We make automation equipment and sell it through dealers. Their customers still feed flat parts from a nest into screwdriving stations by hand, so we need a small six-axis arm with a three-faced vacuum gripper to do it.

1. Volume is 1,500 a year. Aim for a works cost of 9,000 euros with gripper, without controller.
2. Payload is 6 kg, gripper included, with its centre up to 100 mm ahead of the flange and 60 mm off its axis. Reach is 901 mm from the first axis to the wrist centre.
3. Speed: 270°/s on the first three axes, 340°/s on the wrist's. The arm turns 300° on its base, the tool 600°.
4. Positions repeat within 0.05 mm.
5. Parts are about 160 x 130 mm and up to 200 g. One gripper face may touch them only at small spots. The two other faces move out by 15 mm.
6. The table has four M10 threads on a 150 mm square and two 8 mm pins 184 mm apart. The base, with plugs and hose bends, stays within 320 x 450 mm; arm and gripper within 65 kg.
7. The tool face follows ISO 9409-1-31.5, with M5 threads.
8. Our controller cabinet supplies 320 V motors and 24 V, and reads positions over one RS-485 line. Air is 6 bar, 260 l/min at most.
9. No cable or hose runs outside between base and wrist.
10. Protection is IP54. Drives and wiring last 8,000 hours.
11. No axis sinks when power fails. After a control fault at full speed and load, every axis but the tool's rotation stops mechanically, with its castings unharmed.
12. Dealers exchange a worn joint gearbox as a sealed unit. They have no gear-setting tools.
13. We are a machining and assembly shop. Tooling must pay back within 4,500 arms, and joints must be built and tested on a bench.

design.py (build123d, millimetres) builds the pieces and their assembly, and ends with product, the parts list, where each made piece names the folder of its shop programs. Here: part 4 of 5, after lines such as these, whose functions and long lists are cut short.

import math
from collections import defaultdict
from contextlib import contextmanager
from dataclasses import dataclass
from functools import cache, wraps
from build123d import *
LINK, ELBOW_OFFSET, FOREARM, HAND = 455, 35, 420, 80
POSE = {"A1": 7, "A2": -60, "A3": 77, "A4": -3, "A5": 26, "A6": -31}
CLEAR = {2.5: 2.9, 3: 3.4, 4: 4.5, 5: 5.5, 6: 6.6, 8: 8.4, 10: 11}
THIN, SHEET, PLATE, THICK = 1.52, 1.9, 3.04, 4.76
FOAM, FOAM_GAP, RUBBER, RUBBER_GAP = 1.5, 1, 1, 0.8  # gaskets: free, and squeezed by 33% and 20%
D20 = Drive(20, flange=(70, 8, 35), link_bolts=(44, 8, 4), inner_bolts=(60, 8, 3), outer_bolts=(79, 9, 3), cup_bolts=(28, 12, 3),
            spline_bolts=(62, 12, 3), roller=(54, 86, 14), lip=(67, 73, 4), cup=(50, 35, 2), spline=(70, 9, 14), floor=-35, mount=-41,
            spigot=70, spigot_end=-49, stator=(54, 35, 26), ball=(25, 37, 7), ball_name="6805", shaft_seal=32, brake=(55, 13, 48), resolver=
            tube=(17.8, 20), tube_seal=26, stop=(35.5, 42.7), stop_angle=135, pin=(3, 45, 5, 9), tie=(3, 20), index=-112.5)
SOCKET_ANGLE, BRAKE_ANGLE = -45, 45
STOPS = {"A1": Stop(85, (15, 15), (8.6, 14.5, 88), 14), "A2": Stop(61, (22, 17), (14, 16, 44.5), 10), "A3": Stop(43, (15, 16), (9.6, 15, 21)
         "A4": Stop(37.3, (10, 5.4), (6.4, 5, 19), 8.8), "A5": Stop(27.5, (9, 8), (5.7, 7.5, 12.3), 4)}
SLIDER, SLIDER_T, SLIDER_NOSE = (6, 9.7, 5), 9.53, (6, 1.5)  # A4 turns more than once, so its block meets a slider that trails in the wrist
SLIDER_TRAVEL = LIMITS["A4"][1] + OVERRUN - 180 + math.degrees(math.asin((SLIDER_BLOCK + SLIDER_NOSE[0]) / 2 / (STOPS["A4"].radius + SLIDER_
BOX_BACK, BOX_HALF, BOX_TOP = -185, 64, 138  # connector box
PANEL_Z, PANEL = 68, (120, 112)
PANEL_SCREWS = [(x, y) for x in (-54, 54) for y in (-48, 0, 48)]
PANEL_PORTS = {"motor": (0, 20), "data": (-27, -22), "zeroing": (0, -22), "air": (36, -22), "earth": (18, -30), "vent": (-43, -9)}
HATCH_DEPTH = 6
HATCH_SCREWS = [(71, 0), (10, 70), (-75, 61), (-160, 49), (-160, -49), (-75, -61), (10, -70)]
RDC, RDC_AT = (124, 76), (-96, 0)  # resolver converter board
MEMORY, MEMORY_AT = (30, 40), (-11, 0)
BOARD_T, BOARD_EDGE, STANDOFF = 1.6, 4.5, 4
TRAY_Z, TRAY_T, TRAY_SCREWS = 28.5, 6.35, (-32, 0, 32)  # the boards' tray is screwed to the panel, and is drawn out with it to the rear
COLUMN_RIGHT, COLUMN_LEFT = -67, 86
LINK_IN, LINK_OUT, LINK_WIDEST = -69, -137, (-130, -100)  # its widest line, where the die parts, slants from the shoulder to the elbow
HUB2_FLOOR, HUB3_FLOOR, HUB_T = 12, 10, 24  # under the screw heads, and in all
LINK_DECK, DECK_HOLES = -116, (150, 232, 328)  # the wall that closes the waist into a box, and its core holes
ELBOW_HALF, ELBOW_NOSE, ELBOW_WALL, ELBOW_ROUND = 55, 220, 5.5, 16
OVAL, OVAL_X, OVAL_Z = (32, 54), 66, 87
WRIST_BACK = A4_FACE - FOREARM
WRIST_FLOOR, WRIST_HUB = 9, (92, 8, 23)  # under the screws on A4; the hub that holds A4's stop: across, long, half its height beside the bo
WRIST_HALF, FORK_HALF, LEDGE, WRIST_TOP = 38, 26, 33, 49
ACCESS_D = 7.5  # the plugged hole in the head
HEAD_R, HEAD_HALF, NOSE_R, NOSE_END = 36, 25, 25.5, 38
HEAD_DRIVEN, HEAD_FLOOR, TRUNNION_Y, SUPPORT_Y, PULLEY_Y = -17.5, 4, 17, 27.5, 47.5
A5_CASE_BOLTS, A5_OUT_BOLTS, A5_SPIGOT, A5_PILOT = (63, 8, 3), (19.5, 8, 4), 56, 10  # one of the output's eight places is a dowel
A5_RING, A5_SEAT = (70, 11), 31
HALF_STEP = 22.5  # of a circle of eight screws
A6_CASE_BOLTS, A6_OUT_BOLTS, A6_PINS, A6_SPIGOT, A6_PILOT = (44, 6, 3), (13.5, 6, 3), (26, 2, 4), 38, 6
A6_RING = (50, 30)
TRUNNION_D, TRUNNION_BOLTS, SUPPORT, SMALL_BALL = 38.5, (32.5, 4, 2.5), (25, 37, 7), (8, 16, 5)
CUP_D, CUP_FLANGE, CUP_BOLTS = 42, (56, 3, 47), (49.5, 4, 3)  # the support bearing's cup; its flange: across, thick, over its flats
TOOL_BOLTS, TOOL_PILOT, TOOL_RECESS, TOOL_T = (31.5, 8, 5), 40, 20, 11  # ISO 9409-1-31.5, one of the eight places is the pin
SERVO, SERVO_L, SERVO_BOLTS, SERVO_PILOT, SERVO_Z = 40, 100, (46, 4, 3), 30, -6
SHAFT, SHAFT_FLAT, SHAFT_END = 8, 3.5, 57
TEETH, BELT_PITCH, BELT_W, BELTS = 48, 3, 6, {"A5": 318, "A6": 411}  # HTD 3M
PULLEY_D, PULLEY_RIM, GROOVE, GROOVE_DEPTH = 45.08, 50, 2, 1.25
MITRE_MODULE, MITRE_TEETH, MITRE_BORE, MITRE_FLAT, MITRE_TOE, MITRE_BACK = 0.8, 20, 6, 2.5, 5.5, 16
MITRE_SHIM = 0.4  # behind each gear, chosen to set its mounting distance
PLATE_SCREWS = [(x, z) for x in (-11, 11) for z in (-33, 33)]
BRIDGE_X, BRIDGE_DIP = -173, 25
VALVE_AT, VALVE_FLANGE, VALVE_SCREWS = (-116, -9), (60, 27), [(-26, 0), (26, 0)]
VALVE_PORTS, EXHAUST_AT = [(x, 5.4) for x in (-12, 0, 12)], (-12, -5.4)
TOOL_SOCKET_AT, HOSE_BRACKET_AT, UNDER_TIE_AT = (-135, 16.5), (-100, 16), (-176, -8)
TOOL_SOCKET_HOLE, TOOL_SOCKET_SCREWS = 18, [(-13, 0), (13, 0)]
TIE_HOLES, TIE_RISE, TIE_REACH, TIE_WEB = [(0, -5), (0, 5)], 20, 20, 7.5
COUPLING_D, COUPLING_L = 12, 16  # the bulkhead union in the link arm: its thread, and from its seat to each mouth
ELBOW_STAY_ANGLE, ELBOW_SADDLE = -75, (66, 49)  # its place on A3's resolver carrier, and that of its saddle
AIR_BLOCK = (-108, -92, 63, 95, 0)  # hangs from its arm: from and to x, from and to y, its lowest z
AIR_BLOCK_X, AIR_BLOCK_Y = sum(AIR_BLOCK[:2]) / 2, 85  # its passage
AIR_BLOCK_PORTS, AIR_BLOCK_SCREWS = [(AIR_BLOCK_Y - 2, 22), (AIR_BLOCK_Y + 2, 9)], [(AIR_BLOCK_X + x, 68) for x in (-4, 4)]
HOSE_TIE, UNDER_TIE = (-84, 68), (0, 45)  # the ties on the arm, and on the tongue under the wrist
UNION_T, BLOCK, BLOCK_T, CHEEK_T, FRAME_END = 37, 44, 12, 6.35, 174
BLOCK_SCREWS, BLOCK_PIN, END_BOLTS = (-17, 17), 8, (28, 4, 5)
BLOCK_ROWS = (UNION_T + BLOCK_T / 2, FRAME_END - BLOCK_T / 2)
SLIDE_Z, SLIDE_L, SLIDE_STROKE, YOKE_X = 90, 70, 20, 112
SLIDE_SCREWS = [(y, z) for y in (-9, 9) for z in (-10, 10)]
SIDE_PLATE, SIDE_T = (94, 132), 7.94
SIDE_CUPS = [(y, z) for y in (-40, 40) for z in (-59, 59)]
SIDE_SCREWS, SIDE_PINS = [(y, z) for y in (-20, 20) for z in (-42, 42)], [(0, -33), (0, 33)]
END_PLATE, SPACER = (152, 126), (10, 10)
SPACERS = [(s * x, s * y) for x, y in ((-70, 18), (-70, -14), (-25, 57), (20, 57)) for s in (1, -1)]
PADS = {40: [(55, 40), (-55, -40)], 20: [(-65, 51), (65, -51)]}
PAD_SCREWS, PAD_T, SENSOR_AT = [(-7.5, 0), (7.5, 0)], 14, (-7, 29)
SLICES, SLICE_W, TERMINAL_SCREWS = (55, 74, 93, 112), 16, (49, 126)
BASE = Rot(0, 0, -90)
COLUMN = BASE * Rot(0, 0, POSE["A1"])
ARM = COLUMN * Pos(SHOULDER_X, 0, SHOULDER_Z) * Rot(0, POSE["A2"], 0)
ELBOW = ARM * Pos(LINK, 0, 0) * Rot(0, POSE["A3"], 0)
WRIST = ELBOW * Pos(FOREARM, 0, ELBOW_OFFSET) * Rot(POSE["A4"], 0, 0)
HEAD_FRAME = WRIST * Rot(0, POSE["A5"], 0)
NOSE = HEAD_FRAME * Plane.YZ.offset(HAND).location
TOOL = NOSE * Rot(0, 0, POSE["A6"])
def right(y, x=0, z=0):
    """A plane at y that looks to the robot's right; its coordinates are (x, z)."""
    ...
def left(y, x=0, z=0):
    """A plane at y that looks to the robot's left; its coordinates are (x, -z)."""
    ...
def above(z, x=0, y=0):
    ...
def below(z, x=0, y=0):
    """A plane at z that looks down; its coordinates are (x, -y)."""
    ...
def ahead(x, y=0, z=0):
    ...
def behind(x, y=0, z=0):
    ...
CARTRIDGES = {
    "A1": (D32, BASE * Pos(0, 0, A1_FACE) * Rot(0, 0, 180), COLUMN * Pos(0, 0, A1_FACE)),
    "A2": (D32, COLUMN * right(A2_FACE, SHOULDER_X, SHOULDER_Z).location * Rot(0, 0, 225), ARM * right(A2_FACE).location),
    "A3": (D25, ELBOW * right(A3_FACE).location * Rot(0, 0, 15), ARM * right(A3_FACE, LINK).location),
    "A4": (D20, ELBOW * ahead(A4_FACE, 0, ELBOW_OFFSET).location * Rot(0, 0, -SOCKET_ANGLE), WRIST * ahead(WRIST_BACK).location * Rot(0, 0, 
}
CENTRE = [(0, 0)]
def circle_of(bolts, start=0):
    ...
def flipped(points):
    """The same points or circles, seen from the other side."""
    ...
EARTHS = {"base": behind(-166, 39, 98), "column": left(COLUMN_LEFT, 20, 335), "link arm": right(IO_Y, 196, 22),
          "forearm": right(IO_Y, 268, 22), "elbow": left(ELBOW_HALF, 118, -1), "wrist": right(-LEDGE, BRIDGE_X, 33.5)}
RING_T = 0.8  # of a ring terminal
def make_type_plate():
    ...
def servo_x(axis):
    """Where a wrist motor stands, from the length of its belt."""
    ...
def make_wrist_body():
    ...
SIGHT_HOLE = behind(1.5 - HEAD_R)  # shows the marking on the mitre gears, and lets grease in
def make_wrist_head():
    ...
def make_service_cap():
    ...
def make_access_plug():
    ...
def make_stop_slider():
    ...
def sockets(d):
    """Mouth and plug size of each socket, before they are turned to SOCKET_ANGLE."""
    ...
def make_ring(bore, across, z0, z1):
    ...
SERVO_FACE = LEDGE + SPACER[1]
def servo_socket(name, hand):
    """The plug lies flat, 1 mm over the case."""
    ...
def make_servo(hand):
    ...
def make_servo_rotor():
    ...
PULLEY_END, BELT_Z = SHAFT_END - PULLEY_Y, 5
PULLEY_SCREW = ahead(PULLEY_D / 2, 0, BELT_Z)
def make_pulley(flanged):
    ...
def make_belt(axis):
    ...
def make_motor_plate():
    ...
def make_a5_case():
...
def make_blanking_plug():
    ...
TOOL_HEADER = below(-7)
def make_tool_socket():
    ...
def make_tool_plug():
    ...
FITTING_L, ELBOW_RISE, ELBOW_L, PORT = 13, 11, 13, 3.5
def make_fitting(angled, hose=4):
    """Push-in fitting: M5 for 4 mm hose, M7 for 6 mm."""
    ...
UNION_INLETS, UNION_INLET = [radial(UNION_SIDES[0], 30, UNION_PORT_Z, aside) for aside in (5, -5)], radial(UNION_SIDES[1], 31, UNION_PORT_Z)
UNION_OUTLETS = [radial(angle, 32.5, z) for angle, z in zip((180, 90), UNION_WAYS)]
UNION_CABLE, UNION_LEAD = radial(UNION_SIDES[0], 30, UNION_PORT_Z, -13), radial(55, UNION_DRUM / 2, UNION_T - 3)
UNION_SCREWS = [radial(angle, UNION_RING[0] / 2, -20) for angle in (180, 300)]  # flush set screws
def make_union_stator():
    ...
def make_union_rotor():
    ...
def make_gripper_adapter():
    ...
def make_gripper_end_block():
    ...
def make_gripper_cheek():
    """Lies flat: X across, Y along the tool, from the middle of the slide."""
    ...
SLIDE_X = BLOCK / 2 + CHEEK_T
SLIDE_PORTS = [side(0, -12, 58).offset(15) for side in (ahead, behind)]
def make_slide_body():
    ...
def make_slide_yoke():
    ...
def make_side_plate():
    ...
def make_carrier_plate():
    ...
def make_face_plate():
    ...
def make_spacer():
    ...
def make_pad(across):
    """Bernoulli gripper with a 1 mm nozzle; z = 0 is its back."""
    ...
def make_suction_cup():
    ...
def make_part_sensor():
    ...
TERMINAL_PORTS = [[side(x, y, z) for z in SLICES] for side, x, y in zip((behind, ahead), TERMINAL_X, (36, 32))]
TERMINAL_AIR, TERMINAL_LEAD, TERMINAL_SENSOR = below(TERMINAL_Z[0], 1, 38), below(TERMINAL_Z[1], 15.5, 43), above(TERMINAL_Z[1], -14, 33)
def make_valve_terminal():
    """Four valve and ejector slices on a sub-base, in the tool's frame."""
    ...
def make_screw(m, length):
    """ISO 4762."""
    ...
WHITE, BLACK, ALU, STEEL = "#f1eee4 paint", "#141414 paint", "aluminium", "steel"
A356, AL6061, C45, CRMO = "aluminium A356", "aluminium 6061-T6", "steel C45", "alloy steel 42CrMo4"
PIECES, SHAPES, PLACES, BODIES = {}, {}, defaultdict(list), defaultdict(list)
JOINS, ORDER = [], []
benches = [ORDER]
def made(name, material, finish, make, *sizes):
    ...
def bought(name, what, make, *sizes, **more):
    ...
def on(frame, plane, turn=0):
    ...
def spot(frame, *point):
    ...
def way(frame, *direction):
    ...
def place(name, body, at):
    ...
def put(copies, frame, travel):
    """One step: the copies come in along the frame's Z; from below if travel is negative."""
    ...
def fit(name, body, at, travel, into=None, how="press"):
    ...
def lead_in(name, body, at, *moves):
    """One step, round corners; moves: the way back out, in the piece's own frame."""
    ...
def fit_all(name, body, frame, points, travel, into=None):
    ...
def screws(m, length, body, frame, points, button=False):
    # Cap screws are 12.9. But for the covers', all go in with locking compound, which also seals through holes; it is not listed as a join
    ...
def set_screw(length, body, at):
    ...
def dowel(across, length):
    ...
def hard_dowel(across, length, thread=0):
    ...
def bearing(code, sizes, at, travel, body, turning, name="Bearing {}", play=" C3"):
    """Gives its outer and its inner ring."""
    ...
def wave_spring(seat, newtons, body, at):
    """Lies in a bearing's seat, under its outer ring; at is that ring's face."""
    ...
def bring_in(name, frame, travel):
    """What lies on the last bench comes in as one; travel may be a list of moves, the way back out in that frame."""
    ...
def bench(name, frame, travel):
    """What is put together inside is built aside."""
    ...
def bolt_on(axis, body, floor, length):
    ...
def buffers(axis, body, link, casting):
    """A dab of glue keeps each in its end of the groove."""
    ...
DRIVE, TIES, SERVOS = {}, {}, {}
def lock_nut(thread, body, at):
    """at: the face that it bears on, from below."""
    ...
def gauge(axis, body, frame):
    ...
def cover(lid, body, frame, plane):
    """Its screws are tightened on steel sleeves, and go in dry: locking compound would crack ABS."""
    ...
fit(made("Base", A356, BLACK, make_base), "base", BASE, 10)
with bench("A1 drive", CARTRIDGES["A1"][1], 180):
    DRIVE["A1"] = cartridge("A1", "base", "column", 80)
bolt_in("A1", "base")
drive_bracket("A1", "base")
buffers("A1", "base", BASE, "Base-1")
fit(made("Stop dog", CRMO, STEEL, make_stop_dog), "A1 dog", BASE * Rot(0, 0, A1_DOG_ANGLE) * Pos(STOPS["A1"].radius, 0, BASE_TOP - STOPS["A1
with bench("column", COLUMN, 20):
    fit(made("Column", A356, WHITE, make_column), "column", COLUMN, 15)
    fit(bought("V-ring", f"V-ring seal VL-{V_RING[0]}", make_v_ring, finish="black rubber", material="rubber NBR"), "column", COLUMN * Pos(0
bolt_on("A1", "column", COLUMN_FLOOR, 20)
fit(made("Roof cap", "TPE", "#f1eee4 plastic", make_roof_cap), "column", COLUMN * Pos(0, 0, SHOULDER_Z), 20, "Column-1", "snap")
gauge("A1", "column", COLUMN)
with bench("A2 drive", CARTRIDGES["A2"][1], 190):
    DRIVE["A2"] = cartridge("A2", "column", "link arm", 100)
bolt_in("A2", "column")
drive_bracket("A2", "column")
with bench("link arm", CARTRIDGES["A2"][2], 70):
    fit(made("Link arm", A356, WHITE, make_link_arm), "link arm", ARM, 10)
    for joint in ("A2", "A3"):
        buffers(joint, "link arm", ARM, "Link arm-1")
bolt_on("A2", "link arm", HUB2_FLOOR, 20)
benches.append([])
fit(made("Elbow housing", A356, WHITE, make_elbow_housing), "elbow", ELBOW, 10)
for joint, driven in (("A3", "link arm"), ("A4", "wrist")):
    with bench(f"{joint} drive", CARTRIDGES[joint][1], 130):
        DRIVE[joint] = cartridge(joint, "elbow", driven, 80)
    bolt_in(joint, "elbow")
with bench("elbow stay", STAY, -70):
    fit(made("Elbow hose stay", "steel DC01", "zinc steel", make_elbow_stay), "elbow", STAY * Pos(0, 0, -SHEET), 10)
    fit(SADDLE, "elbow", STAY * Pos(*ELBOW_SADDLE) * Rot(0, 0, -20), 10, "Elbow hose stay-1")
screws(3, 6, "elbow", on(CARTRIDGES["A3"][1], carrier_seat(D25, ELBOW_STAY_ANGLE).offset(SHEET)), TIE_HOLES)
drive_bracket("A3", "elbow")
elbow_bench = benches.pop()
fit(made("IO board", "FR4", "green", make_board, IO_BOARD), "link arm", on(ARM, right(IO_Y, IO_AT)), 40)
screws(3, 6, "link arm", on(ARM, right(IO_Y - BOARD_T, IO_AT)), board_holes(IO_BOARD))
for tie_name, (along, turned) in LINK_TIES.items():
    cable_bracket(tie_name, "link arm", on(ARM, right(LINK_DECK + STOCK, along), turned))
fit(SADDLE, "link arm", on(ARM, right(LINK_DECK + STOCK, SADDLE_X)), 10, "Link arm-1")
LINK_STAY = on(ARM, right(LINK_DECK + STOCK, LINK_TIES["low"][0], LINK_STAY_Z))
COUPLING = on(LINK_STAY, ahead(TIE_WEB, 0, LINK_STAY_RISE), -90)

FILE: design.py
fit(made("Link hose stay", "steel DC01", "zinc steel", make_link_stay), "link arm", LINK_STAY, 6)
screws(3, 6, "link arm", LINK_STAY * Pos(0, 0, THIN), TIE_HOLES)
fit(bought("Bulkhead union", "push-in bulkhead union M12x1 for 6 mm hose, 10 bar", make_bulkhead_union, finish="nickel", material="brass", grams=18), "link arm", COUPLING, 20)
lock_nut(COUPLING_D, "link arm", COUPLING * Pos(0, 0, -THIN))

# ---- wrist body, head and flange; up to its motors, the wrist is built on a bench of its own, and then joins the elbow on the other
benches.extend([elbow_bench, []])
ACCESS_PLUG = bought("Access plug", f"sealing plug for a {ACCESS_D} mm hole", make_access_plug, finish="#f1eee4 plastic", material="LDPE")
fit(made("Wrist body", A356, WHITE, make_wrist_body), "wrist", WRIST, 10)
with bench("wrist head", on(WRIST, ahead(0)), 90):
    fit(made("Wrist head", A356, WHITE, make_wrist_head), "head", HEAD_FRAME, 10)
    fit_all(dowel(4, 10), "head", on(HEAD_FRAME, left(HEAD_DRIVEN - 6)), circle_of(A5_OUT_BOLTS)[:1], -14, "Wrist head-1")
    buffers("A5", "head", HEAD_FRAME, "Wrist head-1")
    fit(ACCESS_PLUG, "head", on(HEAD_FRAME, SIGHT_HOLE), 10, "Wrist head-1")
A5_UNIT, A5_AT = "flat strain wave reducer unit, size 17, 80:1, with crossed-roller bearing, seals and input shaft", left(-A5_SEAT)
with bench("A5 reducer", on(WRIST, right(0)), 30):
    put([place(bought("A5 reducer case", A5_UNIT, make_a5_case, finish=STEEL, grams=340), "wrist", on(WRIST, A5_AT)),
         place(bought("A5 flexspline", A5_UNIT, make_a5_output, finish=STEEL, grams=100), "head", on(HEAD_FRAME, A5_AT)),
         place(bought("A5 wave generator", A5_UNIT, make_a5_input, finish=STEEL, grams=60), "A5 input", on(WRIST, A5_AT))], on(WRIST, A5_AT), 10)
screws(3, 16, "wrist", on(WRIST, right(-A5_SEAT - A5_RING[1])), circle_of(A5_CASE_BOLTS, HALF_STEP))
screws(4, 10, "head", on(HEAD_FRAME, left(HEAD_DRIVEN + HEAD_FLOOR)), circle_of(A5_OUT_BOLTS)[1:])
fit(hard_dowel(2 * STOPS["A5"].lug, 20, 5), "wrist", on(WRIST, left(WRIST_HALF - 20, STOPS["A5"].radius)), 22, "Wrist body-1")  # the lug of A5's stop
CROSS, A6_AT = on(HEAD_FRAME, left(0)), on(HEAD_FRAME, ahead(NOSE_END))
MESHED = CROSS * Rot(0, 0, 180 / MITRE_TEETH)
MITRE = bought("Mitre gear", f"hardened bevel gear 1:1, module {MITRE_MODULE}, {MITRE_TEETH} teeth, D bore", make_mitre_gear, finish="blackened steel", grams=9)


def mitre(body, at):
    """Its shim is chosen from the measured distance of the shaft's shoulder from the other axis, or for A6 from its reducer's seat; the flat drives it, and a set screw keeps it on."""
    fit(bought("Mitre shim", f"shim ring {MITRE_BORE}x10, chosen from 0.1 to 0.7 in steps of 0.02", make_ring, MITRE_BORE, 10, -MITRE_SHIM, 0, finish=STEEL, material="spring steel"),
        body, at * Pos(0, 0, MITRE_BACK), -15)
    fit(MITRE, body, at, -15)
    set_screw(3, body, on(at, MITRE_SCREW.offset(MITRE_FLAT + 3 - MITRE_SCREW.origin.X)))


with bench("trunnion", CROSS, 40):  # the wave spring and the gear's thrust both hold the inner bearing against its shoulder
    fit(made("Bevel shaft", CRMO, STEEL, make_bevel_shaft), "bevel shaft", MESHED, 10)
    races = [bearing("688", SMALL_BALL, CROSS * Pos(0, 0, TRUNNION_Y), 45, "head", "bevel shaft")]
    fit(made("Trunnion", CRMO, STEEL, make_trunnion), "head", CROSS, 45)
    wave_spring(SMALL_BALL[1], 20, "head", CROSS * Pos(0, 0, PULLEY_Y - SMALL_BALL[2]))
    races += [bearing("688", SMALL_BALL, CROSS * Pos(0, 0, PULLEY_Y - SMALL_BALL[2]), 20, "head", "bevel shaft")]
    JOINS.extend([race, "Bevel shaft-1", "press"] for _, race in races)
    mitre("bevel shaft", MESHED)
screws(2.5, 8, "head", CROSS * Pos(0, 0, TRUNNION_Y + 4), circle_of(TRUNNION_BOLTS, 45))
CUP_AT = on(WRIST, left(0))
with bench("bearing cup", CUP_AT, 35):  # the inner ring floats on the trunnion
    fit(made("Bearing cup", C45, "blackened steel", make_bearing_cup), "wrist", CUP_AT, 10)
    JOINS.append([bearing("6805", SUPPORT, CUP_AT * Pos(0, 0, SUPPORT_Y), 20, "wrist", "head", "Support bearing", "")[0], "Bearing cup-1", "press"])
screws(3, 10, "wrist", CUP_AT * Pos(0, 0, WRIST_HALF + CUP_FLANGE[1]), circle_of(CUP_BOLTS, 45))
A6_UNIT = "strain wave reducer unit, size 14, 50:1, with crossed-roller bearing, seals and input shaft"
fit(bought("Reducer shim", f"shim ring {A6_SPIGOT}x{A6_RING[0]} with six {CLEAR[3]} mm holes, chosen from 0.3 to 0.7 in steps of 0.02", make_reducer_shim, finish=STEEL, material="spring steel"),
    "head", A6_AT, 60, "Wrist head-1", "glue")
with bench("A6 reducer", A6_AT, 60):
    put([place(bought("A6 reducer case", A6_UNIT, make_a6_case, finish=WHITE, material="steel", grams=250), "head", A6_AT),
         place(bought("A6 flexspline", A6_UNIT, make_a6_output, finish=STEEL, grams=75), "tool", TOOL * Pos(0, 0, NOSE_END - HAND)),
         place(bought("A6 wave generator", A6_UNIT, make_a6_input, finish=STEEL, grams=45), "A6 input", A6_AT)], A6_AT, 10)
    mitre("A6 input", on(HEAD_FRAME, ahead(0)))
screws(3, 35, "head", A6_AT * Pos(0, 0, A6_RING[1]), circle_of(A6_CASE_BOLTS, 30))
TOOL_PIN, TOOL_SCREWS = circle_of(TOOL_BOLTS, 90)[:1], circle_of(TOOL_BOLTS, 90)[1:]
with bench("tool flange", TOOL, 14):
    fit(made("Tool flange", CRMO, "blackened steel", make_tool_flange), "tool", TOOL, 10)
    fit_all(dowel(A6_PINS[2], 10), "tool", TOOL * Pos(0, 0, -TOOL_T - 6), circle_of(A6_PINS, HALF_STEP), -10, "Tool flange-1")
    fit_all(dowel(5, 10), "tool", TOOL * Pos(0, 0, -5), TOOL_PIN, 10, "Tool flange-1")
screws(3, 10, "tool", TOOL * Pos(0, 0, 4 - TOOL_T), circle_of(A6_OUT_BOLTS))
buffers("A4", "wrist", WRIST, "Wrist body-1")
fit(made("Stop slider", CRMO, STEEL, make_stop_slider), "A4 slider", on(WRIST, behind(WRIST_BACK), 90 + SLIDER_TRAVEL) * Pos(0, STOPS["A4"].radius, -SLIDER[2] - 0.2), 10)
bring_in("wrist", CARTRIDGES["A4"][2], 15)
# The screws on A4 are set through the empty motor bay and tightened with an angle head, and the joint has flange sealant.
for side_y, side_z in circle_of(D20.link_bolts, HALF_STEP):
    lead_in(bought("Screw M4x16", "ISO4762 M4x16", make_screw, 4, 16), "wrist", on(WRIST, ahead(WRIST_BACK + WRIST_FLOOR, side_y, side_z)), (0, 0, 28), (math.copysign(70, side_y), 0, 0))

# ---- wrist motors and belts
BRIDGE = on(WRIST, left(LEDGE, BRIDGE_X), 90)
fit(made("Cable bridge", "steel DC01", "zinc steel", make_cable_bridge), "wrist", BRIDGE, 35)
screws(3, 6, "wrist", BRIDGE * Pos(0, 0, THIN), [(z, 0) for _, z in PLATE_SCREWS[:2]])
for joint, facing, hand, driven in (("A5", right, 1, "A5 input"), ("A6", left, -1, "bevel shaft")):
    seat = SERVOS[joint] = on(WRIST, facing(-hand * SERVO_FACE, servo_x(joint), SERVO_Z))
    flat_up = seat * Rot(0, 0, 90 * hand)
    servo = f"AC servo motor {SERVO} x {SERVO_L}, 320 V 100 W 0.32 N m, with brake, resolver and thermistor, {facing.__name__}-hand sockets"
    fit_all(made("Spacer", AL6061, ALU, make_spacer), "wrist", on(WRIST, facing(-hand * LEDGE, servo_x(joint))), PLATE_SCREWS, 10)
    with bench(f"{joint} motor", seat, SERVO_L + 10):
        put([place(bought(f"{joint} motor", servo, make_servo, hand, finish=BLACK, material="aluminium", grams=560), "wrist", seat),
             place(bought(f"{joint} motor rotor", servo, make_servo_rotor, finish=STEEL, grams=110), f"{joint} rotor", flat_up)], seat, 10)
        put([place(made("Motor plate", "mild steel S235", "zinc steel", make_motor_plate), "wrist",
                   on(WRIST, right(-SERVO_FACE if hand > 0 else SERVO_FACE + PLATE, servo_x(joint))))], seat, 25)
        screws(3, 8, "wrist", seat * Pos(0, 0, PLATE), circle_of(SERVO_BOLTS, 45), button=True)
    screws(3, 20, "wrist", on(WRIST, facing(-hand * (SERVO_FACE + PLATE), servo_x(joint))), PLATE_SCREWS)
    hubs = {f"{joint} rotor": flat_up * Pos(0, 0, PULLEY_Y - SERVO_FACE), driven: (MESHED if hand < 0 else on(WRIST, right(0))) * Pos(0, 0, PULLEY_Y)}
    for (turning, hub), (label, flanged) in zip(hubs.items(), (("Motor pulley", True), ("Driven pulley", False))):
        sold_as = f"timing pulley HTD {TEETH}-3M-{BELT_W}, bore {SHAFT}, {'with' if flanged else 'without'} flanges"
        fit(bought(label, sold_as, make_pulley, flanged, finish=ALU, material="aluminium"), turning, hub, 20)
        set_screw(12, turning, on(hub, PULLEY_SCREW.offset(SHAFT_FLAT + 12 - PULLEY_D / 2)))
    # The belt is laid round the motor's pulley and slid sideways onto the other, which has no flanges; the motor plate's slots tension it.
    belt = bought(f"{joint} belt", f"toothed belt HTD {BELTS[joint]}-3M-{BELT_W}", make_belt, joint, finish="black rubber", material="rubber CR", grams=6)
    benches[-1].append({"put": [place(belt, "wrist", on(WRIST, right(-hand * (PULLEY_Y + BELT_Z))))], "in_place": "wound"})
bring_in("elbow", CARTRIDGES["A3"][1], -55)  # with the wrist, once A5 and A6 are tested
bolt_on("A3", "link arm", HUB3_FLOOR, 20)

# ---- valves, sockets and zeroing gauges
VALVES, TOOL_SOCKET = on(WRIST, above(WRIST_TOP + RUBBER_GAP, *VALVE_AT)), on(WRIST, above(WRIST_TOP, *TOOL_SOCKET_AT))
TOOL_PLUG = TOOL_SOCKET * Rot(0, 0, 35)
FITTING = bought("Straight fitting", "push-in fitting M5 for 4 mm hose", make_fitting, False, finish="#1673b8 plastic", material="brass", grams=4)
ANGLED = bought("Elbow fitting", "swivelling push-in elbow M5 for 4 mm hose", make_fitting, True, finish="#1673b8 plastic", material="brass", grams=5)
OUTLET = bought("Outlet fitting", "swivelling push-in elbow M7 for 6 mm hose", make_fitting, True, 6, finish="black plastic", material="brass", grams=8)
FEED = bought("Feed fitting", "push-in fitting M7 for 6 mm hose", make_fitting, False, 6, finish="#1673b8 plastic", material="brass", grams=6)
FEED_ELBOW = bought("Feed elbow", "swivelling push-in elbow M7 for 6 mm hose, blue", make_fitting, True, 6, finish="#1673b8 plastic", material="brass", grams=8)
for joint, link_body, link_frame in (("A2", "link arm", ARM), ("A3", "link arm", ARM), ("A4", "elbow", ELBOW), ("A5", "wrist", WRIST)):
    gauge(joint, link_body, link_frame)
fit(bought("Tool socket", "M12 flange socket with gasket, 12 poles, with a pin header behind", make_tool_socket, finish="nickel", grams=18), "wrist", TOOL_SOCKET, 15)
screws(3, 6, "wrist", TOOL_SOCKET * Pos(0, 0, 2), TOOL_SOCKET_SCREWS)
fit(made("Valve gasket", "rubber NBR", "black rubber", make_valve_gasket), "wrist", VALVES * Pos(0, 0, -RUBBER_GAP), 10)
fit(bought("Valve block", "valve manifold, three piloted 3/2 solenoid valves 24 V 1 W, 220 l/min each, 7 bar", make_valve_block, finish=WHITE, material="aluminium", grams=70),
    "wrist", VALVES, 30)
screws(3, 8, "wrist", VALVES * Pos(0, 0, 3), VALVE_SCREWS, button=True)
# each earth screw: its body, its link's frame, its casting, and the angle at which the wire leaves
EARTHED = {"base": ("base", BASE, "Base-1", -90), "column": ("column", COLUMN, "Column-1", -135), "link arm": ("link arm", ARM, "Link arm-1", 180),
           "forearm": ("link arm", ARM, "Link arm-1", 180), "elbow": ("elbow", ELBOW, "Elbow housing-1", -150), "wrist": ("wrist", WRIST, "Wrist body-1", -90)}
for earth_name, (link_body, link_frame, *_) in EARTHED.items():
    screws(4, 8, link_body, on(link_frame, EARTHS[earth_name].offset(RING_T)), CENTRE)
REAR = on(BASE, behind(BOX_BACK, 0, PANEL_Z))
PORTS = {port: REAR * Pos(*point, RUBBER_GAP + THICK) for port, point in PANEL_PORTS.items()}
fit(made("Panel gasket", "rubber NBR", "black rubber", make_panel_gasket), "base", REAR, 10)
TRAY = BASE * Pos(0, 0, TRAY_Z + TRAY_T / 2)
with bench("panel", REAR, 200):
    fit(made("Connector panel", "mild steel S235", BLACK, make_connector_panel), "base", REAR * Pos(0, 0, RUBBER_GAP), 10)
    fit(bought("Motor socket", "heavy-duty modular bulkhead connector 10B with gasket, three crimp modules 500 V 10 A, leading earth contact", make_motor_socket, finish="grey paint", material="aluminium", grams=160),
        "base", PORTS["motor"], 15)
    screws(4, 10, "base", PORTS["motor"] * Pos(0, 0, 4), MOTOR_SOCKET_SCREWS)
    for port, label, sold_as, sizes, colour, weight in (
            ("data", "Data socket", "M17 panel socket, 4 poles", (20, 17, 18), "nickel", 40),
            ("zeroing", "Zeroing socket", "M12 panel socket, 4 poles, with protective cap", (12, 15, 16), "nickel", 18),
            ("air", "Air inlet", "push-in bulkhead coupling for 6 mm hose", (12, 11, 14, AIR_WAY), "#1673b8 plastic", 14)):
        fit(bought(label, sold_as, make_bulkhead, *sizes, finish=colour, material="brass", grams=weight), "base", PORTS[port], 15)
        lock_nut(sizes[0], "base", PORTS[port] * Pos(0, 0, -THICK))
    EARTH = screws(4, 16, "base", PORTS["earth"], CENTRE)[0]
    for stack in (3.2, 6.4 + RING_T):  # the second nut comes off again for the ring terminal
        fit(bought("Nut M4", "ISO4032 M4", make_nut, 4, 7, 3.2), "base", PORTS["earth"] * Pos(0, 0, -THICK - stack), -12)
    fit(bought("Vent", "membrane vent M6, IP67", make_breather, 6, 7, finish="black plastic", material="PA6"), "base", PORTS["vent"], 8)
    with bench("board tray", REAR, -30):
        fit(made("Board tray", AL6061, ALU, make_board_tray), "base", TRAY * Pos(0, 0, -TRAY_T), 10)
        fit_all(bought("Standoff", f"spacer sleeve 3.2x6x{STANDOFF}", make_ring, 3.2, 6, 0, STANDOFF, finish="nickel", material="brass"), "base", TRAY, STANDOFFS, 10)
        fit(made("Resolver board", "FR4", "green", make_board, RDC), "base", TRAY * Pos(*RDC_AT, STANDOFF), 10)
        fit(made("Memory board", "FR4", "green", make_board, MEMORY), "base", TRAY * Pos(*MEMORY_AT, STANDOFF), 10)
        screws(3, 10, "base", TRAY * Pos(0, 0, STANDOFF + BOARD_T), STANDOFFS)
    screws(3, 12, "base", REAR * Pos(0, TRAY_Z - PANEL_Z, RUBBER_GAP + THICK), [(x, 0) for x in TRAY_SCREWS])
screws(4, 12, "base", REAR * Pos(0, 0, RUBBER_GAP + THICK), PANEL_SCREWS, button=True)
fit(bought("Motor plug", "heavy-duty hood 10B, side entry, with locking clip", make_motor_plug, finish="dark grey paint", material="aluminium", grams=170),
    "base", PORTS["motor"] * Pos(0, 0, 28), 20, "Motor socket-1", "clamp")

# ---- bottom plate; until it closes the base, a hand reaches A1's plugs through the hatch
FLOOR_PLATE = BASE * Pos(0, 0, HATCH_DEPTH - RUBBER_GAP - SHEET)
fit(made("Bottom gasket", "rubber NBR", "black rubber", make_bottom_gasket), "base", BASE * Pos(0, 0, HATCH_DEPTH - RUBBER), -10)
fit(made("Bottom plate", "steel DC01", "zinc steel", make_bottom_plate), "base", FLOOR_PLATE, -10)
screws(4, 8, "base", on(FLOOR_PLATE, below(0)), HATCH_SCREWS, button=True)

# ---- covers
cover("column", "column", COLUMN, left(COLUMN_LEFT))
cover("link", "link arm", ARM, right(LINK_OUT))
cover("elbow", "elbow", ELBOW, left(ELBOW_HALF))
cover("wrist", "wrist", WRIST, right(-WRIST_HALF))
cover("wrist", "wrist", WRIST, left(WRIST_HALF))
put([place(bought("Type plate", "blank self-adhesive aluminium foil rating plate", make_type_plate, finish=ALU, material="aluminium"), "base", BASE)], on(BASE, ahead(0)), 20)
JOINS.append(["Type plate-1", "Base-1", "glue"])
fit(made("Service cap", "TPE", "#77777a plastic", make_service_cap), "elbow", on(ELBOW, above(OVAL_Z, OVAL_X)), 12, "Elbow housing-1", "snap")

# ---- rotary union and gripper
MOUTHS = {}  # each fitting, and the frame of its mouth


def fitting(name, body, at):
    copy = fit(name, body, at, 8)
    MOUTHS[copy] = on(at, above(FITTING_L) if name in (FITTING, FEED) else ahead(ELBOW_L, 0, ELBOW_RISE))
    return copy


SIDES = {"left slide": TOOL, "right slide": TOOL * Rot(0, 0, 180)}


def cheek_dowels(block, row):
    for side in SIDES.values():
        fit(dowel(4, 10), "tool", on(side, ahead(BLOCK / 2 - 5, BLOCK_PIN, row)), 10, block)


UNION = "rotary union for robot flange ISO 9409-1-31.5, made to order: two 4 mm air ways and a slip ring of four tracks, with its leads"
put([place(bought("Union stator", UNION, make_union_stator, finish=BLACK, material="aluminium", grams=125), "head", NOSE),
     place(bought("Union rotor", UNION, make_union_rotor, finish=ALU, material="aluminium", grams=175), "tool", TOOL)], TOOL, 30)
for seat in UNION_SCREWS:
    set_screw(3, "head", on(NOSE, seat))
RING_INLETS, RING_INLET = [fitting(FITTING, "head", on(NOSE, seat)) for seat in UNION_INLETS], fitting(FEED, "head", on(NOSE, UNION_INLET))
RING_OUTLETS = [fitting(FEED_ELBOW, "tool", on(TOOL, seat, turned)) for seat, turned in zip(UNION_OUTLETS, (180, 0))]
with bench("adapter", TOOL, 10):
    fit(made("Gripper adapter", AL6061, ALU, make_gripper_adapter), "tool", TOOL * Pos(0, 0, UNION_T), 10)
    fit_all(dowel(5, 10), "tool", TOOL * Pos(0, 0, UNION_T - 5), TOOL_PIN, -10, "Gripper adapter-1")
    cheek_dowels("Gripper adapter-1", BLOCK_ROWS[0])
screws(5, 55, "tool", TOOL * Pos(0, 0, UNION_T + BLOCK_T), TOOL_SCREWS)
CARRIER = TOOL * Pos(0, 0, FRAME_END)
with bench("end head", TOOL, 30):
    fit(made("Gripper end block", AL6061, ALU, make_gripper_end_block), "tool", CARRIER * Pos(0, 0, -BLOCK_T), 10)
    cheek_dowels("Gripper end block-1", BLOCK_ROWS[1])
    fit(made("Carrier plate", AL6061, ALU, make_carrier_plate), "tool", CARRIER, 10)
    screws(5, 12, "tool", CARRIER * Pos(0, 0, PLATE), circle_of(END_BOLTS))
    fit(bought("Part sensor", "diffuse light sensor M5, 24 V, lead with M5 plug", make_part_sensor, finish="black plastic", material="brass", grams=4),
        "tool", on(CARRIER, below(0, *SENSOR_AT)), 20)
    for pad_d, centres in PADS.items():
        for centre in centres:
            seat = CARRIER * Pos(*centre, PLATE) * Rot(0, 0, 45)
            fit(bought(f"Bernoulli pad {pad_d}", f"Bernoulli gripper {pad_d} mm, 1 mm nozzle, 42 l/min at 4.3 bar", make_pad, pad_d, finish="#dcdad4 paint", material="aluminium"), "tool", seat, 10)
            screws(3, 8, "tool", on(seat, below(-PLATE)), PAD_SCREWS)
            fitting(FITTING, "tool", on(seat, below(-PLATE), 30))
    fit_all(made("Spacer", AL6061, ALU, make_spacer), "tool", CARRIER * Pos(0, 0, PLATE), SPACERS, 10)
    fit(made("Face plate", AL6061, "#8f8780 anodised aluminium", make_face_plate), "tool", CARRIER * Pos(0, 0, PLATE + SPACER[1]), 10)
    screws(3, 16, "tool", on(CARRIER, below(0)), flipped(SPACERS))
CYLINDER = f"guided pneumatic cylinder, bore 16, stroke {SLIDE_STROKE}"
for slide, half_frame in SIDES.items():
    cheek_at, slide_at, plate_at = (on(half_frame, ahead(x, 0, SLIDE_Z)) for x in (BLOCK / 2, SLIDE_X, YOKE_X))
    with bench(slide, half_frame, [(30, 0, 0), (0, 0, -6), (80, 0, 0)]):
        put([place(bought("Cylinder body", CYLINDER, make_slide_body, finish=ALU, grams=300), "tool", slide_at),
             place(bought("Cylinder yoke", CYLINDER, make_slide_yoke, finish="#5d5854 paint", material="aluminium", grams=160), slide, slide_at)], slide_at, 10)
        fit(made("Gripper cheek", AL6061, ALU, make_gripper_cheek), "tool", cheek_at, -10)
        screws(4, 12, "tool", on(cheek_at, below(0)), SLIDE_SCREWS)
        for slide_port in SLIDE_PORTS:
            fitting(ANGLED, "tool", on(slide_at, slide_port, -90))
        fit_all(dowel(4, 12), slide, plate_at * Pos(0, 0, -4), SIDE_PINS, 6, BODIES[slide][0])
        fit(made("Side plate", AL6061, ALU, make_side_plate), slide, plate_at, 10)
        screws(4, 10, slide, plate_at * Pos(0, 0, SIDE_T - 4.5), SIDE_SCREWS)
        fit_all(bought("Suction cup", "flat suction cup 9 mm on an M5 nipple", make_suction_cup, finish="white plastic", material="brass", grams=0.8),
                slide, plate_at * Pos(0, 0, SIDE_T), SIDE_CUPS, 6)
        for cup_at in SIDE_CUPS:
            fitting(FITTING, slide, on(plate_at, below(0, *cup_at)))
    for aside in BLOCK_SCREWS:
        for row in BLOCK_ROWS:
            lead_in("Screw M4x12", "tool", slide_at * Pos(aside, row - SLIDE_Z), (0, 0, 14), (math.copysign(70, aside), 0, 0))
TERMINAL = bought("Valve terminal", "valve and vacuum ejector terminal, four double slices, 0.45 mm ejectors with check valves and air-saving switches, RS-485 Modbus, 24 V 4 W, M8 and M5 sockets", make_valve_terminal,
                  finish="#a9a9ad plastic", material="aluminium", grams=400)
TERMINAL_INLETS = []
for half_frame, turned in zip(SIDES.values(), (170, 10)):
    with bench(f"terminal {len(TERMINAL_INLETS) + 1}", on(half_frame, left(0)), 60):
        fit(TERMINAL, "tool", half_frame, 10)
        TERMINAL_INLETS.append(fitting(FEED_ELBOW, "tool", on(half_frame, TERMINAL_AIR, -turned)))
    screws(3, 8, "tool", on(half_frame, left(BLOCK / 2 + 3)), [(s * (BLOCK + CHEEK_T) / 2, -z) for s in (1, -1) for z in TERMINAL_SCREWS])
    for seat in TERMINAL_PORTS[0] + TERMINAL_PORTS[1]:
        fitting(FITTING, "tool", on(half_frame, seat))

# ---- what carries the hose loops
WRIST_ROOF, HOSE_TONGUE = on(WRIST, above(WRIST_TOP)), on(WRIST, below(-WRIST_TOP, *UNDER_TIE_AT))
with bench("hose bracket", WRIST_ROOF, 60):
    fit(made("Air block", AL6061, ALU, make_air_block), "wrist", WRIST, 10)
    fit(made("Hose bracket", AL6061, ALU, make_hose_bracket), "wrist", WRIST_ROOF, 10)
    screws(3, 8, "wrist", WRIST_ROOF * Pos(0, 0, PLATE), AIR_BLOCK_SCREWS, button=True)
    BLOCK_INLET = fitting(OUTLET, "wrist", WRIST_ROOF * Pos(AIR_BLOCK_X, AIR_BLOCK_Y) * Rot(0, 0, -90))
    BRANCH = [fitting(ANGLED, "wrist", on(WRIST, ahead(AIR_BLOCK[1], *point), 35)) for point in AIR_BLOCK_PORTS]
screws(3, 8, "wrist", WRIST_ROOF * Pos(*HOSE_BRACKET_AT, PLATE), TIE_HOLES, button=True)
fit(made("Hose tongue", AL6061, ALU, make_hose_tongue), "wrist", HOSE_TONGUE, 10)
screws(3, 8, "wrist", HOSE_TONGUE * Pos(0, 0, PLATE), [(y, x) for x, y in TIE_HOLES], button=True)
OUTLETS = [fitting(OUTLET, "wrist", VALVES * Pos(*point, 3) * Rot(0, 0, 70)) for point in VALVE_PORTS[1:]]
fit(bought("Blanking plug", "blanking plug M7 with seal", make_blanking_plug, finish="nickel", material="brass"), "wrist", VALVES * Pos(*VALVE_PORTS[0], 3), 8)
fit(bought("Silencer", "exhaust silencer M7", make_breather, 7, 12, finish="black plastic", material="HDPE"), "wrist", VALVES * Pos(*EXHAUST_AT, 3), 8)
fit(bought("Tool plug", "M12 angled plug, 12 poles, with locking ring", make_tool_plug, finish="black plastic", grams=18), "wrist", TOOL_PLUG, 15)

# ================================================================ wiring
# The controller stands in its own cabinet, with six drives, the brake outputs and the two-channel stop circuit: a stop button or
# door contact takes the torque off the drives and the 24 V off the brakes, which then close.
#   320 V drives, 4.5 A for A1 and A2, 2.5 A for A3, 1.3 A for A4, 0.9 A for A5 and A6: motor socket, U, V and W to each stator
#   24 V, 2 A from the brake outputs: motor socket, two wires to each brake
#   24 V, 0.2 A and the serial link: data socket, "Data" to J7 of the resolver board, which makes 5 V and 3.3 V and feeds the feedback alone
#   resolvers and thermistors: J1 to J6, a screened cable of three pairs and two single wires each; zeroing socket: J8; memory board: J9
#   screens: each on a pin of its own, grounded on the resolver board, whose J11 is earthed; at the motors these pins are idle
#   24 V, 0.8 A from a rail of its own: motor socket, to the IO board, whose bus comes from J10 by a screened pair. Its J2 switches the valves;
#     its J3 serves the tool socket with RS-485, four inputs, two outputs and 24 V, which a limiter holds to 0.6 A and reports when it trips
#   earth: 1.5 mm2 from the motor socket's leading contact, spliced in each link to a screw of its own and to the motors; 0.03 ohm to the wrist
#   gripper: 24 V and RS-485 from the tool plug, over the union's four tracks, to both valve terminals, by M8 plugs; part sensor on the second, by an M5 plug
#   air, 6 bar: inlet, two lengths of 6 x 4 hose through the arm to the valve block, and from each of two valves by a loop and the union to a terminal.
#     Four pads of 42 l/min and eight ejectors of 8 l/min take 232 l/min with all on; that loses 1.9 bar on the way and leaves 4.1.
#     Once their cups hold, the ejectors shut off, which leaves 5 bar.
# Through the joints the wires and the hose lie loose and greased in one bundle, which fills no bore by more than 47%.
# All are fine-stranded and insulated for 600 V. Laid untwisted at the middle of each range and held at both ends of a loop, they are twisted
# by 400 degrees a metre at most; the screened cables bear 500.
# Both harnesses are finished and tested on a board, since all their plugs pass the hollow drives. They meet in the link arm.
# Behind the panel every lead has 70 mm of slack or more, so that the tray can be drawn out and unplugged.
MOTOR_WIRES = {"A1": ("AWG20", 4.5), "A2": ("AWG20", 4.5), "A3": ("AWG22", 2.5), "A4": ("AWG24", 1.3), "A5": ("AWG24", 0.9), "A6": ("AWG24", 0.9)}
FOREARM_AXES, FLEX = ("A3", "A4", "A5", "A6"), "PTFE flex 600 V"
COLOURS = ("brown", "blue", "white", "green", "yellow", "grey", "pink", "red", "black", "violet", "orange", "white")
IO_SUPPLY, BUS_NETS, PROBE_NETS = ("+24V_IO", "GND"), ("BUS_A", "BUS_B"), ("+5V_OUT", "GND", "PROBE_IN", "GND")
TOOL_NETS = ("+24V_OUT", "GND", "TOOL_A", "TOOL_B", "GND", "OUT1", "OUT2", *[f"IN{k}" for k in range(1, 5)])
PARTING_X, PIGTAILS = 190, {"power": 72, "signals": 78}  # the plug pairs along the link arm, and their free lengths


def feedback_nets(k):
    """The resolver's three pairs, their screen, and the thermistor."""
    return ["EXC+", "EXC-", f"SIN{k}+", f"SIN{k}-", f"COS{k}+", f"COS{k}-", "GND", f"TEMP{k}", "GND"]


def end(copy, by, frame, **more):
    """A plug or fitting whose cable leaves along the frame's Z."""
    return {"on": copy, "by": by, "at": spot(frame), "out": way(frame), "row": way(frame, 1, 0, 0), **more}


def hold(frame, point, along, **more):
    return {"at": spot(frame, *point), "along": way(frame, *Vector(along).normalized()), **more}


def tie(name, bundle):
    bracket, frame = TIES[name]
    return hold(frame, (TIE_REACH, 0, TIE_RISE + bundle / 2), (1, 0, 0), tie=bracket)


def run(start, length, finish, frame=None, *points, cover=None):
    via = [start, length, *[spot(frame, *p) for p in points], finish]
    return {"via": via, "cover": cover} if cover else via


def cable(kind, across, start, finish, nets, amps, pins=(1, 1)):
    """pins: the first of its pins at each end."""
    return {"kind": kind, "d": across, "from": start, "to": finish, "cores": [[net, str(pins[0] + k), str(pins[1] + k), COLOURS[k], amps] for k, net in enumerate(nets)]}


def screened(start, finish, nets, pins=(1, 1), screen="GND"):
    """Twisted pairs; their screen takes the next pin."""
    count = len(nets)
    twisted = cable(f"{count}x0.05 PTFE screened torsion robot cable, twisted pairs, 600 V", {2: 3.3, 6: 4}[count], start, finish, nets, 0.03, pins)
    twisted["cores"].append([screen, str(pins[0] + count), str(pins[1] + count), "screen", 0])
    return twisted


def hose(start, finish, across=4):
    return {"kind": "black PU hose", "d": across, "from": start, "to": finish}


def leads(start, finish, nets, size, amps, pins=(1, 1)):
    return [[net, f"{start}.{pins[0] + k}", f"{finish}.{pins[1] + k}", f"{size} {FLEX} {COLOURS[pins[1] + k - 1]}", amps] for k, net in enumerate(nets)]


def earth_wire(start, finish, size="1.5 mm2"):
    return ["PE", start, finish, f"{size} {FLEX} green-yellow"]


def power_wires(axis, start, pin, stator, brake):
    """Three phases and two brake wires, from five pins on; brake: its end and first pin."""
    k, (size, amps) = axis[1], MOTOR_WIRES[axis]
    phases = [[f"{phase}{k}", f"{start}.{pin + n}", f"{stator}.{n + 1}", f"{size} {FLEX} {colour}", amps] for n, (phase, colour) in enumerate(zip("UVW", ("black", "brown", "grey")))]
    return phases + [[f"BRAKE{k}{pole}", f"{start}.{pin + 3 + n}", f"{brake[0]}.{brake[1] + n}", f"AWG26 {FLEX} {colour}", 0.35] for n, (pole, colour) in enumerate(zip("+-", ("red", "blue")))]


def panel_end(port, copy, by, depth, **more):
    return end("Connector panel-1", by, on(PORTS[port], below(-depth)), drawn=copy, **more)


def earth_ring(name):
    _, frame, casting, angle = EARTHED[name]
    return end(casting, "ring M4", on(on(frame, EARTHS[name], angle), ahead(0), 90))


def splice(body, frame, point, along):
    return hold(frame, point, along, by="splice", body=body)


def parting(other, side):
    """One half of each plug pair between the two harnesses."""
    def half(name, by, y, z):
        frame = on(ARM, side(PARTING_X, y, z), 90)
        return name, {"by": by, "at": spot(frame), "out": way(frame), "row": way(frame, 1, 0, 0), "body": "link arm", "mates": f"{other}.{name}", "keyed": "by axis label"}
    rows = [(axis, 16 * k - 24) for k, axis in enumerate(FOREARM_AXES)]
    return dict([*[half(f"{axis} power", "Micro-Fit 2x3", -131, 0.85 * z) for axis, z in rows], *[half(f"{axis} signals", "DF11 2x5", -150, z) for axis, z in rows]])


def wire_feedback(harness, axis, start, resolver, thermistor):
    """thermistor: its end and first pin."""
    nets = feedback_nets(axis[1])
    harness["cables"].append(screened(start, resolver, nets[:6]))
    harness["wires"] += leads(start, thermistor[0], nets[7:], "AWG30", 0.002, (8, thermistor[1]))


def wire_motor(harness, axis, power, pin, signals, earth):
    """Adds a motor's plugs, and its wires from the ends that feed it."""
    stator, brake, resolver, thermistor = (f"{axis} {what}" for what in ("stator", "brake", "resolver", "thermistor"))
    if axis in DRIVE:
        d, at, _ = CARTRIDGES[axis]
        plugs = [(f"{axis} {what}", DRIVE[axis][unit], by, on(at * Rot(0, 0, SOCKET_ANGLE), sockets(d)[what][0])) for what, unit, by in (
            ("stator", "stator", "Micro-Fit 2x2"), ("thermistor", "stator", "JST GH 2"), ("brake", "brake", "JST XH 2"), ("resolver", "resolver", "JST GH 7"))]
        coil, sensor = (brake, 1), (thermistor, 1)
    else:
        plugs = [(name, f"{axis} motor-1", by, on(SERVOS[axis], servo_socket(what, 1 if axis == "A5" else -1)))
                 for name, what, by in ((stator, "power", "Micro-Fit 2x3"), (resolver, "resolver", "DF11 2x5"))]
        coil, sensor = (stator, 5), (resolver, 8)
    harness["ends"].update({name: end(copy, by, frame, keyed="by axis label") for name, copy, by, frame in plugs})
    harness["wires"] += [*power_wires(axis, power, pin, stator, coil), earth_wire(f"{earth}.1", f"{stator}.4", MOTOR_WIRES[axis][0])]
    wire_feedback(harness, axis, signals, resolver, sensor)


def lower_harness():
    """From the panel and the resolver board through A1 and A2 to the link arm"""
    plugs = parting("Forearm", behind)
    ends = {"X30": panel_end("motor", "Motor socket-1", "heavy-duty", 10, amps=10),
            "earth": end(EARTH, "ring M4", on(PORTS["earth"], left(0, 0, -THICK - 3.2), 90)),
            **{f"{name} earth": earth_ring(name) for name in ("base", "column", "link arm")},
            "base splice": splice("base", BASE, (-105, 0, 88), (1, 0, 0)), "column splice": splice("column", COLUMN, (-14, 26, 326), (-0.4, 0.85, 0.3)),
            **{f"{axis} rdc": {"board": "Resolver board-1", "ref": f"J{axis[1]}", "keyed": "by axis label"} for axis in POSE},
            "bus": {"board": "Resolver board-1", "ref": "J10"}, "bond": {"board": "Resolver board-1", "ref": "J11"}, "io": {"board": "IO board-1", "ref": "J1"}, **plugs,
            "air inlet": end("Air inlet-1", "fitting", on(PORTS["air"], below(-12))), "air union": end("Bulkhead union-1", "fitting", on(COUPLING, below(-COUPLING_L)))}
    wires = [earth_wire("X30.PE", "base splice.1"), *[earth_wire("base splice.1", f"{to}.1") for to in ("earth", "base earth", "column splice")],
             *[earth_wire("column splice.1", f"{to} earth.1") for to in ("column", "link arm")],
             ["PE>GND", "base splice.1", "bond.1", f"AWG18 {FLEX} green-yellow"], *leads("X30", "io", IO_SUPPLY, "AWG26", 0.8, (5 * len(POSE) + 1, 1))]
    holds = {"A1": tie("A1", 16), "A2": tie("A2", 15), "hub": hold(ARM, (38, -148, 6), (1, 0, 0)), "low": tie("low", 13),
             "deck": hold(ARM, (PARTING_X + 15, LINK_DECK - 1.4, -24), (1, 0, 0), by="tape", on="Link arm-1")}
    runs = [
        run("X30", 150, "base splice", BASE, (-165, -4, 92), (-164, -26, 110), (-146, -42, 112), (-132, -26, 102), (-128, -5, 90)),
        run("earth", 160, "base splice", BASE, (-178, -21, 60), (-170, -42, 72), (-150, -50, 84), (-148, -24, 88), (-132, -4, 86)),
        run("base earth", 85, "base splice", BASE, (-163, 36, 74), (-140, 15, 80)),
        run("bond", 165, "base splice", BASE, (-150, -36, 78), (-100, -42, 70), (-128, -12, 76)),
        *[run(name, 140, "base splice", BASE, (-128, 30 - 10 * k, 62), (-160, 27 - 9 * k, 70)) for k, name in enumerate([*(f"{axis} rdc" for axis in POSE), "bus"])],
        run("base splice", 135, "A1 stator", BASE, (-72, 20, 102), (-58, 48, 140)),
        run("base splice", 130, "A1 thermistor", BASE, (-74, 18, 104), (-64, 42, 140)),
        run("base splice", 115, "A1 brake", BASE, (-72, 22, 98), (-55, 46, 124)),
        run("base splice", 110, "A1 resolver", BASE, (-76, 18, 92), (-50, 38, 105)),
        run("base splice", 48, "A1"),
        run("air inlet", 175, "A1", BASE, (-150, -44, 56), (-133, -48, 93), (-116, -22, 99), (-90, -6, 90)),
        run("A1", 443, "column splice", BASE, (-32, 12, 82), (-14, 42, 74), (16, 52, 62), (30, 28, 56), (10, 11, 70), (1, 7, 92), *[(0, 0, z) for z in (115, 200, 290)]),
        run("column splice", 85, "column earth", COLUMN, (-18, 58, 336), (-8, 82, 352)),
        run("column splice", 112, "A2 stator", COLUMN, (-38, 36, 350), (-44, 18, 392)),
        run("column splice", 100, "A2 thermistor", COLUMN, (-38, 32, 350), (-42, 12, 380)),
        run("column splice", 108, "A2 brake", COLUMN, (-38, 42, 350), (-39, 41, 390)),
        run("column splice", 122, "A2 resolver", COLUMN, (-36, 52, 350), (-36, 61, 388)),
        run("column splice", 84, "A2", COLUMN, (-28, 60, 338)),
        run("A2", 315, "hub", ARM * Rot(0, -POSE["A2"], 0), (-18, 90, -18), *[(0, y, 0) for y in (58, -30, -118)]),
        run("hub", 78, "low"),
        run("hub", 51, "air union"),
        run("low", 80, "link arm earth", ARM, (155, -124, 16)),
        *[run("low", PIGTAILS[name.split()[-1]] + 7, name) for name in plugs],
        run("low", 105, "deck"),
        run("deck", 130, "io", ARM, (275, -138, -22)),
    ]
    harness = {"name": "Lower arm", "after": "Gauge cap-5", "ends": ends, "holds": holds, "runs": runs, "wires": wires,
               "cables": [screened("bus", "io", BUS_NETS, (1, 3), "GND>SCREEN"), hose("air inlet", "air union", 6)]}
    for k, axis in enumerate(POSE):
        if axis in FOREARM_AXES:
            wires += power_wires(axis, "X30", 5 * k + 1, f"{axis} power", (f"{axis} power", 4))
            wire_feedback(harness, axis, f"{axis} rdc", f"{axis} signals", (f"{axis} signals", 8))
        else:
            wire_motor(harness, axis, "X30", 5 * k + 1, f"{axis} rdc", ("base splice", "column splice")[k])
    return harness


def forearm_harness():
    """From the link arm through A3 and A4 to the wrist"""
    plugs = parting("Lower arm", ahead)
    ends = {**plugs, **{f"{name} earth": earth_ring(name) for name in ("forearm", "elbow", "wrist")},
            "elbow splice": splice("elbow", ELBOW, (100, 40, -8), (1, 0, 0)), "wrist splice": splice("wrist", WRIST, (-166, -20, 14), (0, -1, 0)),
            "io valves": {"board": "IO board-1", "ref": "J2"}, "io tool": {"board": "IO board-1", "ref": "J3"},
            "valves": end("Valve block-1", "JST PH 4", on(VALVES, VALVE_SOCKET)),
            "X41": end("Tool socket-1", "DF11 2x6", on(TOOL_SOCKET, TOOL_HEADER)),
            "air union": end("Bulkhead union-1", "fitting", on(COUPLING, above(COUPLING_L))), "air valves": end("Valve block-1", "fitting", on(VALVES, VALVE_INLET))}
    wires = [*[earth_wire("elbow splice.1", f"{to}.1") for to in ("forearm earth", "elbow earth", "wrist splice")], earth_wire("wrist splice.1", "wrist earth.1"),
             *leads("io valves", "valves", ("+24V", "VALVE1", "VALVE2", "VALVE3"), "AWG28", 0.15),
             *leads("io tool", "X41", TOOL_NETS[:2], "AWG26", 0.5), *leads("io tool", "X41", TOOL_NETS[5:], "AWG28", 0.1, (6, 6))]
    holds = {"mid": tie("mid", 15), "A3": tie("A3", 15),
             "mouth": hold(WRIST, (BRIDGE_X - 24, 0, 0), (1, 0, 0)), "wrist": hold(WRIST, (BRIDGE_X, LEDGE - BRIDGE_DIP - 6.4, 0), (1, 0, 0), tie="Cable bridge-1")}
    runs = [
        *[run(name, PIGTAILS[name.split()[-1]], "mid") for name in plugs],
        run("air union", 146, "mid", ARM, (PARTING_X, -141.5, 14)),
        run("forearm earth", 85, "mid", ARM, (238, -122, 22), (230, -135, 10)),
        run("io valves", 100, "mid", ARM, (295, -142, -14)),
        run("io tool", 165, "mid", ARM, (305, -134, 24), (262, -131, 27), (236, -132, 18)),
        run("mid", 428, "A3", ELBOW, (-4, -139, -26), *[(0, y, 0) for y in (-110, -40, 28)], (22, 56, 3)),
        run("A3", 65, "elbow splice"),
        run("elbow splice", 38, "elbow earth"),
        run("A3", 120, "A3 stator", ELBOW, (74, 35, 0), (66, -5, -26)),
        run("A3", 125, "A3 thermistor", ELBOW, (74, 35, 0), (68, -5, -20)),
        run("A3", 100, "A3 brake", ELBOW, (72, 38, 2), (58, 14, -24)),
        run("A3", 120, "A3 resolver", ELBOW, (80, 45, 2), (58, 34, -23)),
        run("A3", 115, "A4 stator", ELBOW, (125, 56, 30)),
        run("A3", 122, "A4 thermistor", ELBOW, (125, 54, 40)),
        run("A3", 95, "A4 brake", ELBOW, (110, 51, 31)),
        run("A3", 85, "A4 resolver", ELBOW, (92, 47, 31)),
        run("A3", 485, "mouth", ELBOW, (80, 44, 10), (98, 18, -6), (92, -16, -8), (66, -31, 12), (38, -30, 46), (9, -13, 60), (22, 11, 62), (ELBOW_SADDLE[0], 1, ELBOW_SADDLE[1]),
            *[(x, 0, ELBOW_OFFSET) for x in (105, 165, 205)]),
        run("mouth", 24, "wrist"),
        run("mouth", 90, "air valves", WRIST, (-180, -8, 8), (-171, -18, 26), (-155, -9, 33)),
        run("wrist", 35, "wrist splice"),
        run("wrist splice", 25, "wrist earth"),
        run("wrist", 100, "A5 stator", WRIST, (-152, 5, 18), (-115, 8, 18)),
        run("wrist", 102, "A5 resolver", WRIST, (-152, 14, 17), (-115, 24, 17)),
        run("wrist", 60, "A6 stator", WRIST, (-154, -7, 17)),
        run("wrist", 61, "A6 resolver", WRIST, (-155, -16, 16)),
        run("wrist", 90, "valves", WRIST, (-158, -3, 29)),
        run("wrist", 70, "X41", WRIST, (-158, 12, 17), (-136, 15, 22)),
    ]
    harness = {"name": "Forearm", "after": "Gauge cap-5", "ends": ends, "holds": holds, "runs": runs, "wires": wires,
               "cables": [screened("io tool", "X41", TOOL_NETS[2:4], (3, 3)), hose("air union", "air valves", 6)]}
    for axis in FOREARM_AXES:
        wire_motor(harness, axis, f"{axis} power", 1, f"{axis} signals", "elbow splice" if axis in DRIVE else "wrist splice")
    return harness


def link(name, start, finish, length, frame, *points, after=None, **lines):
    """A harness of one run, from end a to end b; a hose unless lines are given."""
    return {"name": name, **({"after": after} if after else {}), "ends": {"a": start, "b": finish}, "runs": [run("a", length, "b", frame, *points)],
            **(lines or {"cables": [hose("a", "b")]})}


def mouth(copy):
    return end(copy, "fitting", MOUTHS[copy])


def outside_loops():
    """From the top of the wrist to the union, one loop at each side of the head. The tool's cable and the two hoses from the bracket's block make the first;
    the second is a hose in a conduit, which comes round the edge of the left cheek and under the wrist."""
    def taped(point, along):
        return hold(WRIST, point, along, by="tape", on="Wrist cover-2")
    ends = {"plug": end("Tool socket-1", "M12 12", on(TOOL_PLUG, ahead(22, 0, 23)), drawn="Tool plug-1"), "lead": end("Union stator-1", "lead", on(NOSE, UNION_CABLE)),
            **{f"{name} {k}": mouth(copy) for name, copies in (("block", BRANCH), ("ring", RING_INLETS)) for k, copy in enumerate(copies, 1)}}
    near = {"name": "Tool loop", "ends": ends,
            "holds": {"bracket": hold(WRIST, (*HOSE_TIE, WRIST_TOP + PLATE + 4.5), (0.25, 1, 0.1), tie="Hose bracket-1"),
                      "branch": hold(WRIST, (-58, 118, 43), (0.6, 0.6, -0.5)), "fork": hold(NOSE, (66, 22, -14), (-0.7, -0.4, 0.6))},
            "runs": [run("plug", 60, "bracket", WRIST, (-96, 44, 72)),
                     run("bracket", 62, "branch", WRIST, (-75, 95, 56), cover="conduit 6"),
                     run("block 1", 40, "branch"), run("block 2", 47, "branch"),
                     run("branch", 165, "fork", WRIST, (-42, 128, 28), (-24, 122, 12), (4, 102, 0), (36, 80, -6), cover="spiral"),
                     *[run("fork", length, name) for name, length in (("ring 1", 30), ("ring 2", 32), ("lead", 48))]],
            "cables": [cable("4x0.14 robot cable, twisted pairs", 3.9, "plug", "lead", TOOL_NETS[:4], 0.4), *[hose(f"block {k}", f"ring {k}") for k in (1, 2)]]}
    far = {"name": "Air loop", "ends": {"a": mouth(OUTLETS[1]), "b": mouth(RING_INLET)}, "cables": [hose("a", "b", 6)],
           "holds": {"top": taped((-40, 50, 49.2), (1, 0, -0.08)), "front": taped((47.3, 44, 0), (0, 0, -1)), "bottom": taped((-40, 50, -49.2), (-1, 0, -0.08)),
                     "rear": taped((-100, 50, -51.5), (-1, -0.1, 0)),
                     "tongue": hold(HOSE_TONGUE, (*UNDER_TIE, PLATE + 6.5), (0, 1, -0.2), tie="Hose tongue-1")},
           "runs": [run("a", 82, "top", WRIST, (-80, 38, 58), cover="conduit 8"),
                    run("top", 115, "front", WRIST, (0, 47, 47), (33.5, 44, 33.5), cover="conduit 8"),
                    run("front", 115, "bottom", WRIST, (33.5, 44, -33.5), (0, 47, -47), cover="conduit 8"),
                    run("bottom", 61, "rear", cover="conduit 8"),
                    run("rear", 148, "tongue", WRIST, (-154, 24, -60), cover="conduit 8"),
                    run("tongue", 350, "b", WRIST, (-170, -82, -46), (-146, -106, -42), (-98, -120, -60), (-48, -118, -104), (10, -98, -122), (48, -68, -88), cover="conduit 8")]}
    return [near, far, link("Block air", mouth(OUTLETS[0]), mouth(BLOCK_INLET), 66, WRIST, cables=[hose("a", "b", 6)])]


# side of the terminal, slice, cut length, a point on the way, and a point by the fitting that the hose ends in
GRIPPER_HOSES = [(0, 0, 91, (-60, 46, 36), (-93, 40, 31)), (0, 1, 42, (-54, 31, 76), (-73, 26, 78)),
                 (0, 2, 114, (-66, 26, 122), (-93, 40, 149)), (0, 3, 70, (-56, 44, 124), (-65, 51, 155)),
                 (1, 0, 103, (52, 46, 32), (93, 40, 31)), (1, 1, 52, (48, 29, 76), (73, 26, 78)),
                 (1, 2, 126, (58, 54, 114), (93, 40, 149)), (1, 3, 68, (46, 36, 122), (55, 40, 155))]
# the hoses that wind round the union to the two terminals: cut length, and points on the way as angle and z
RING_HOSES = [(51, [(135, 28)]), (125, [(135, 15), (180, 16), (225, 24)])]
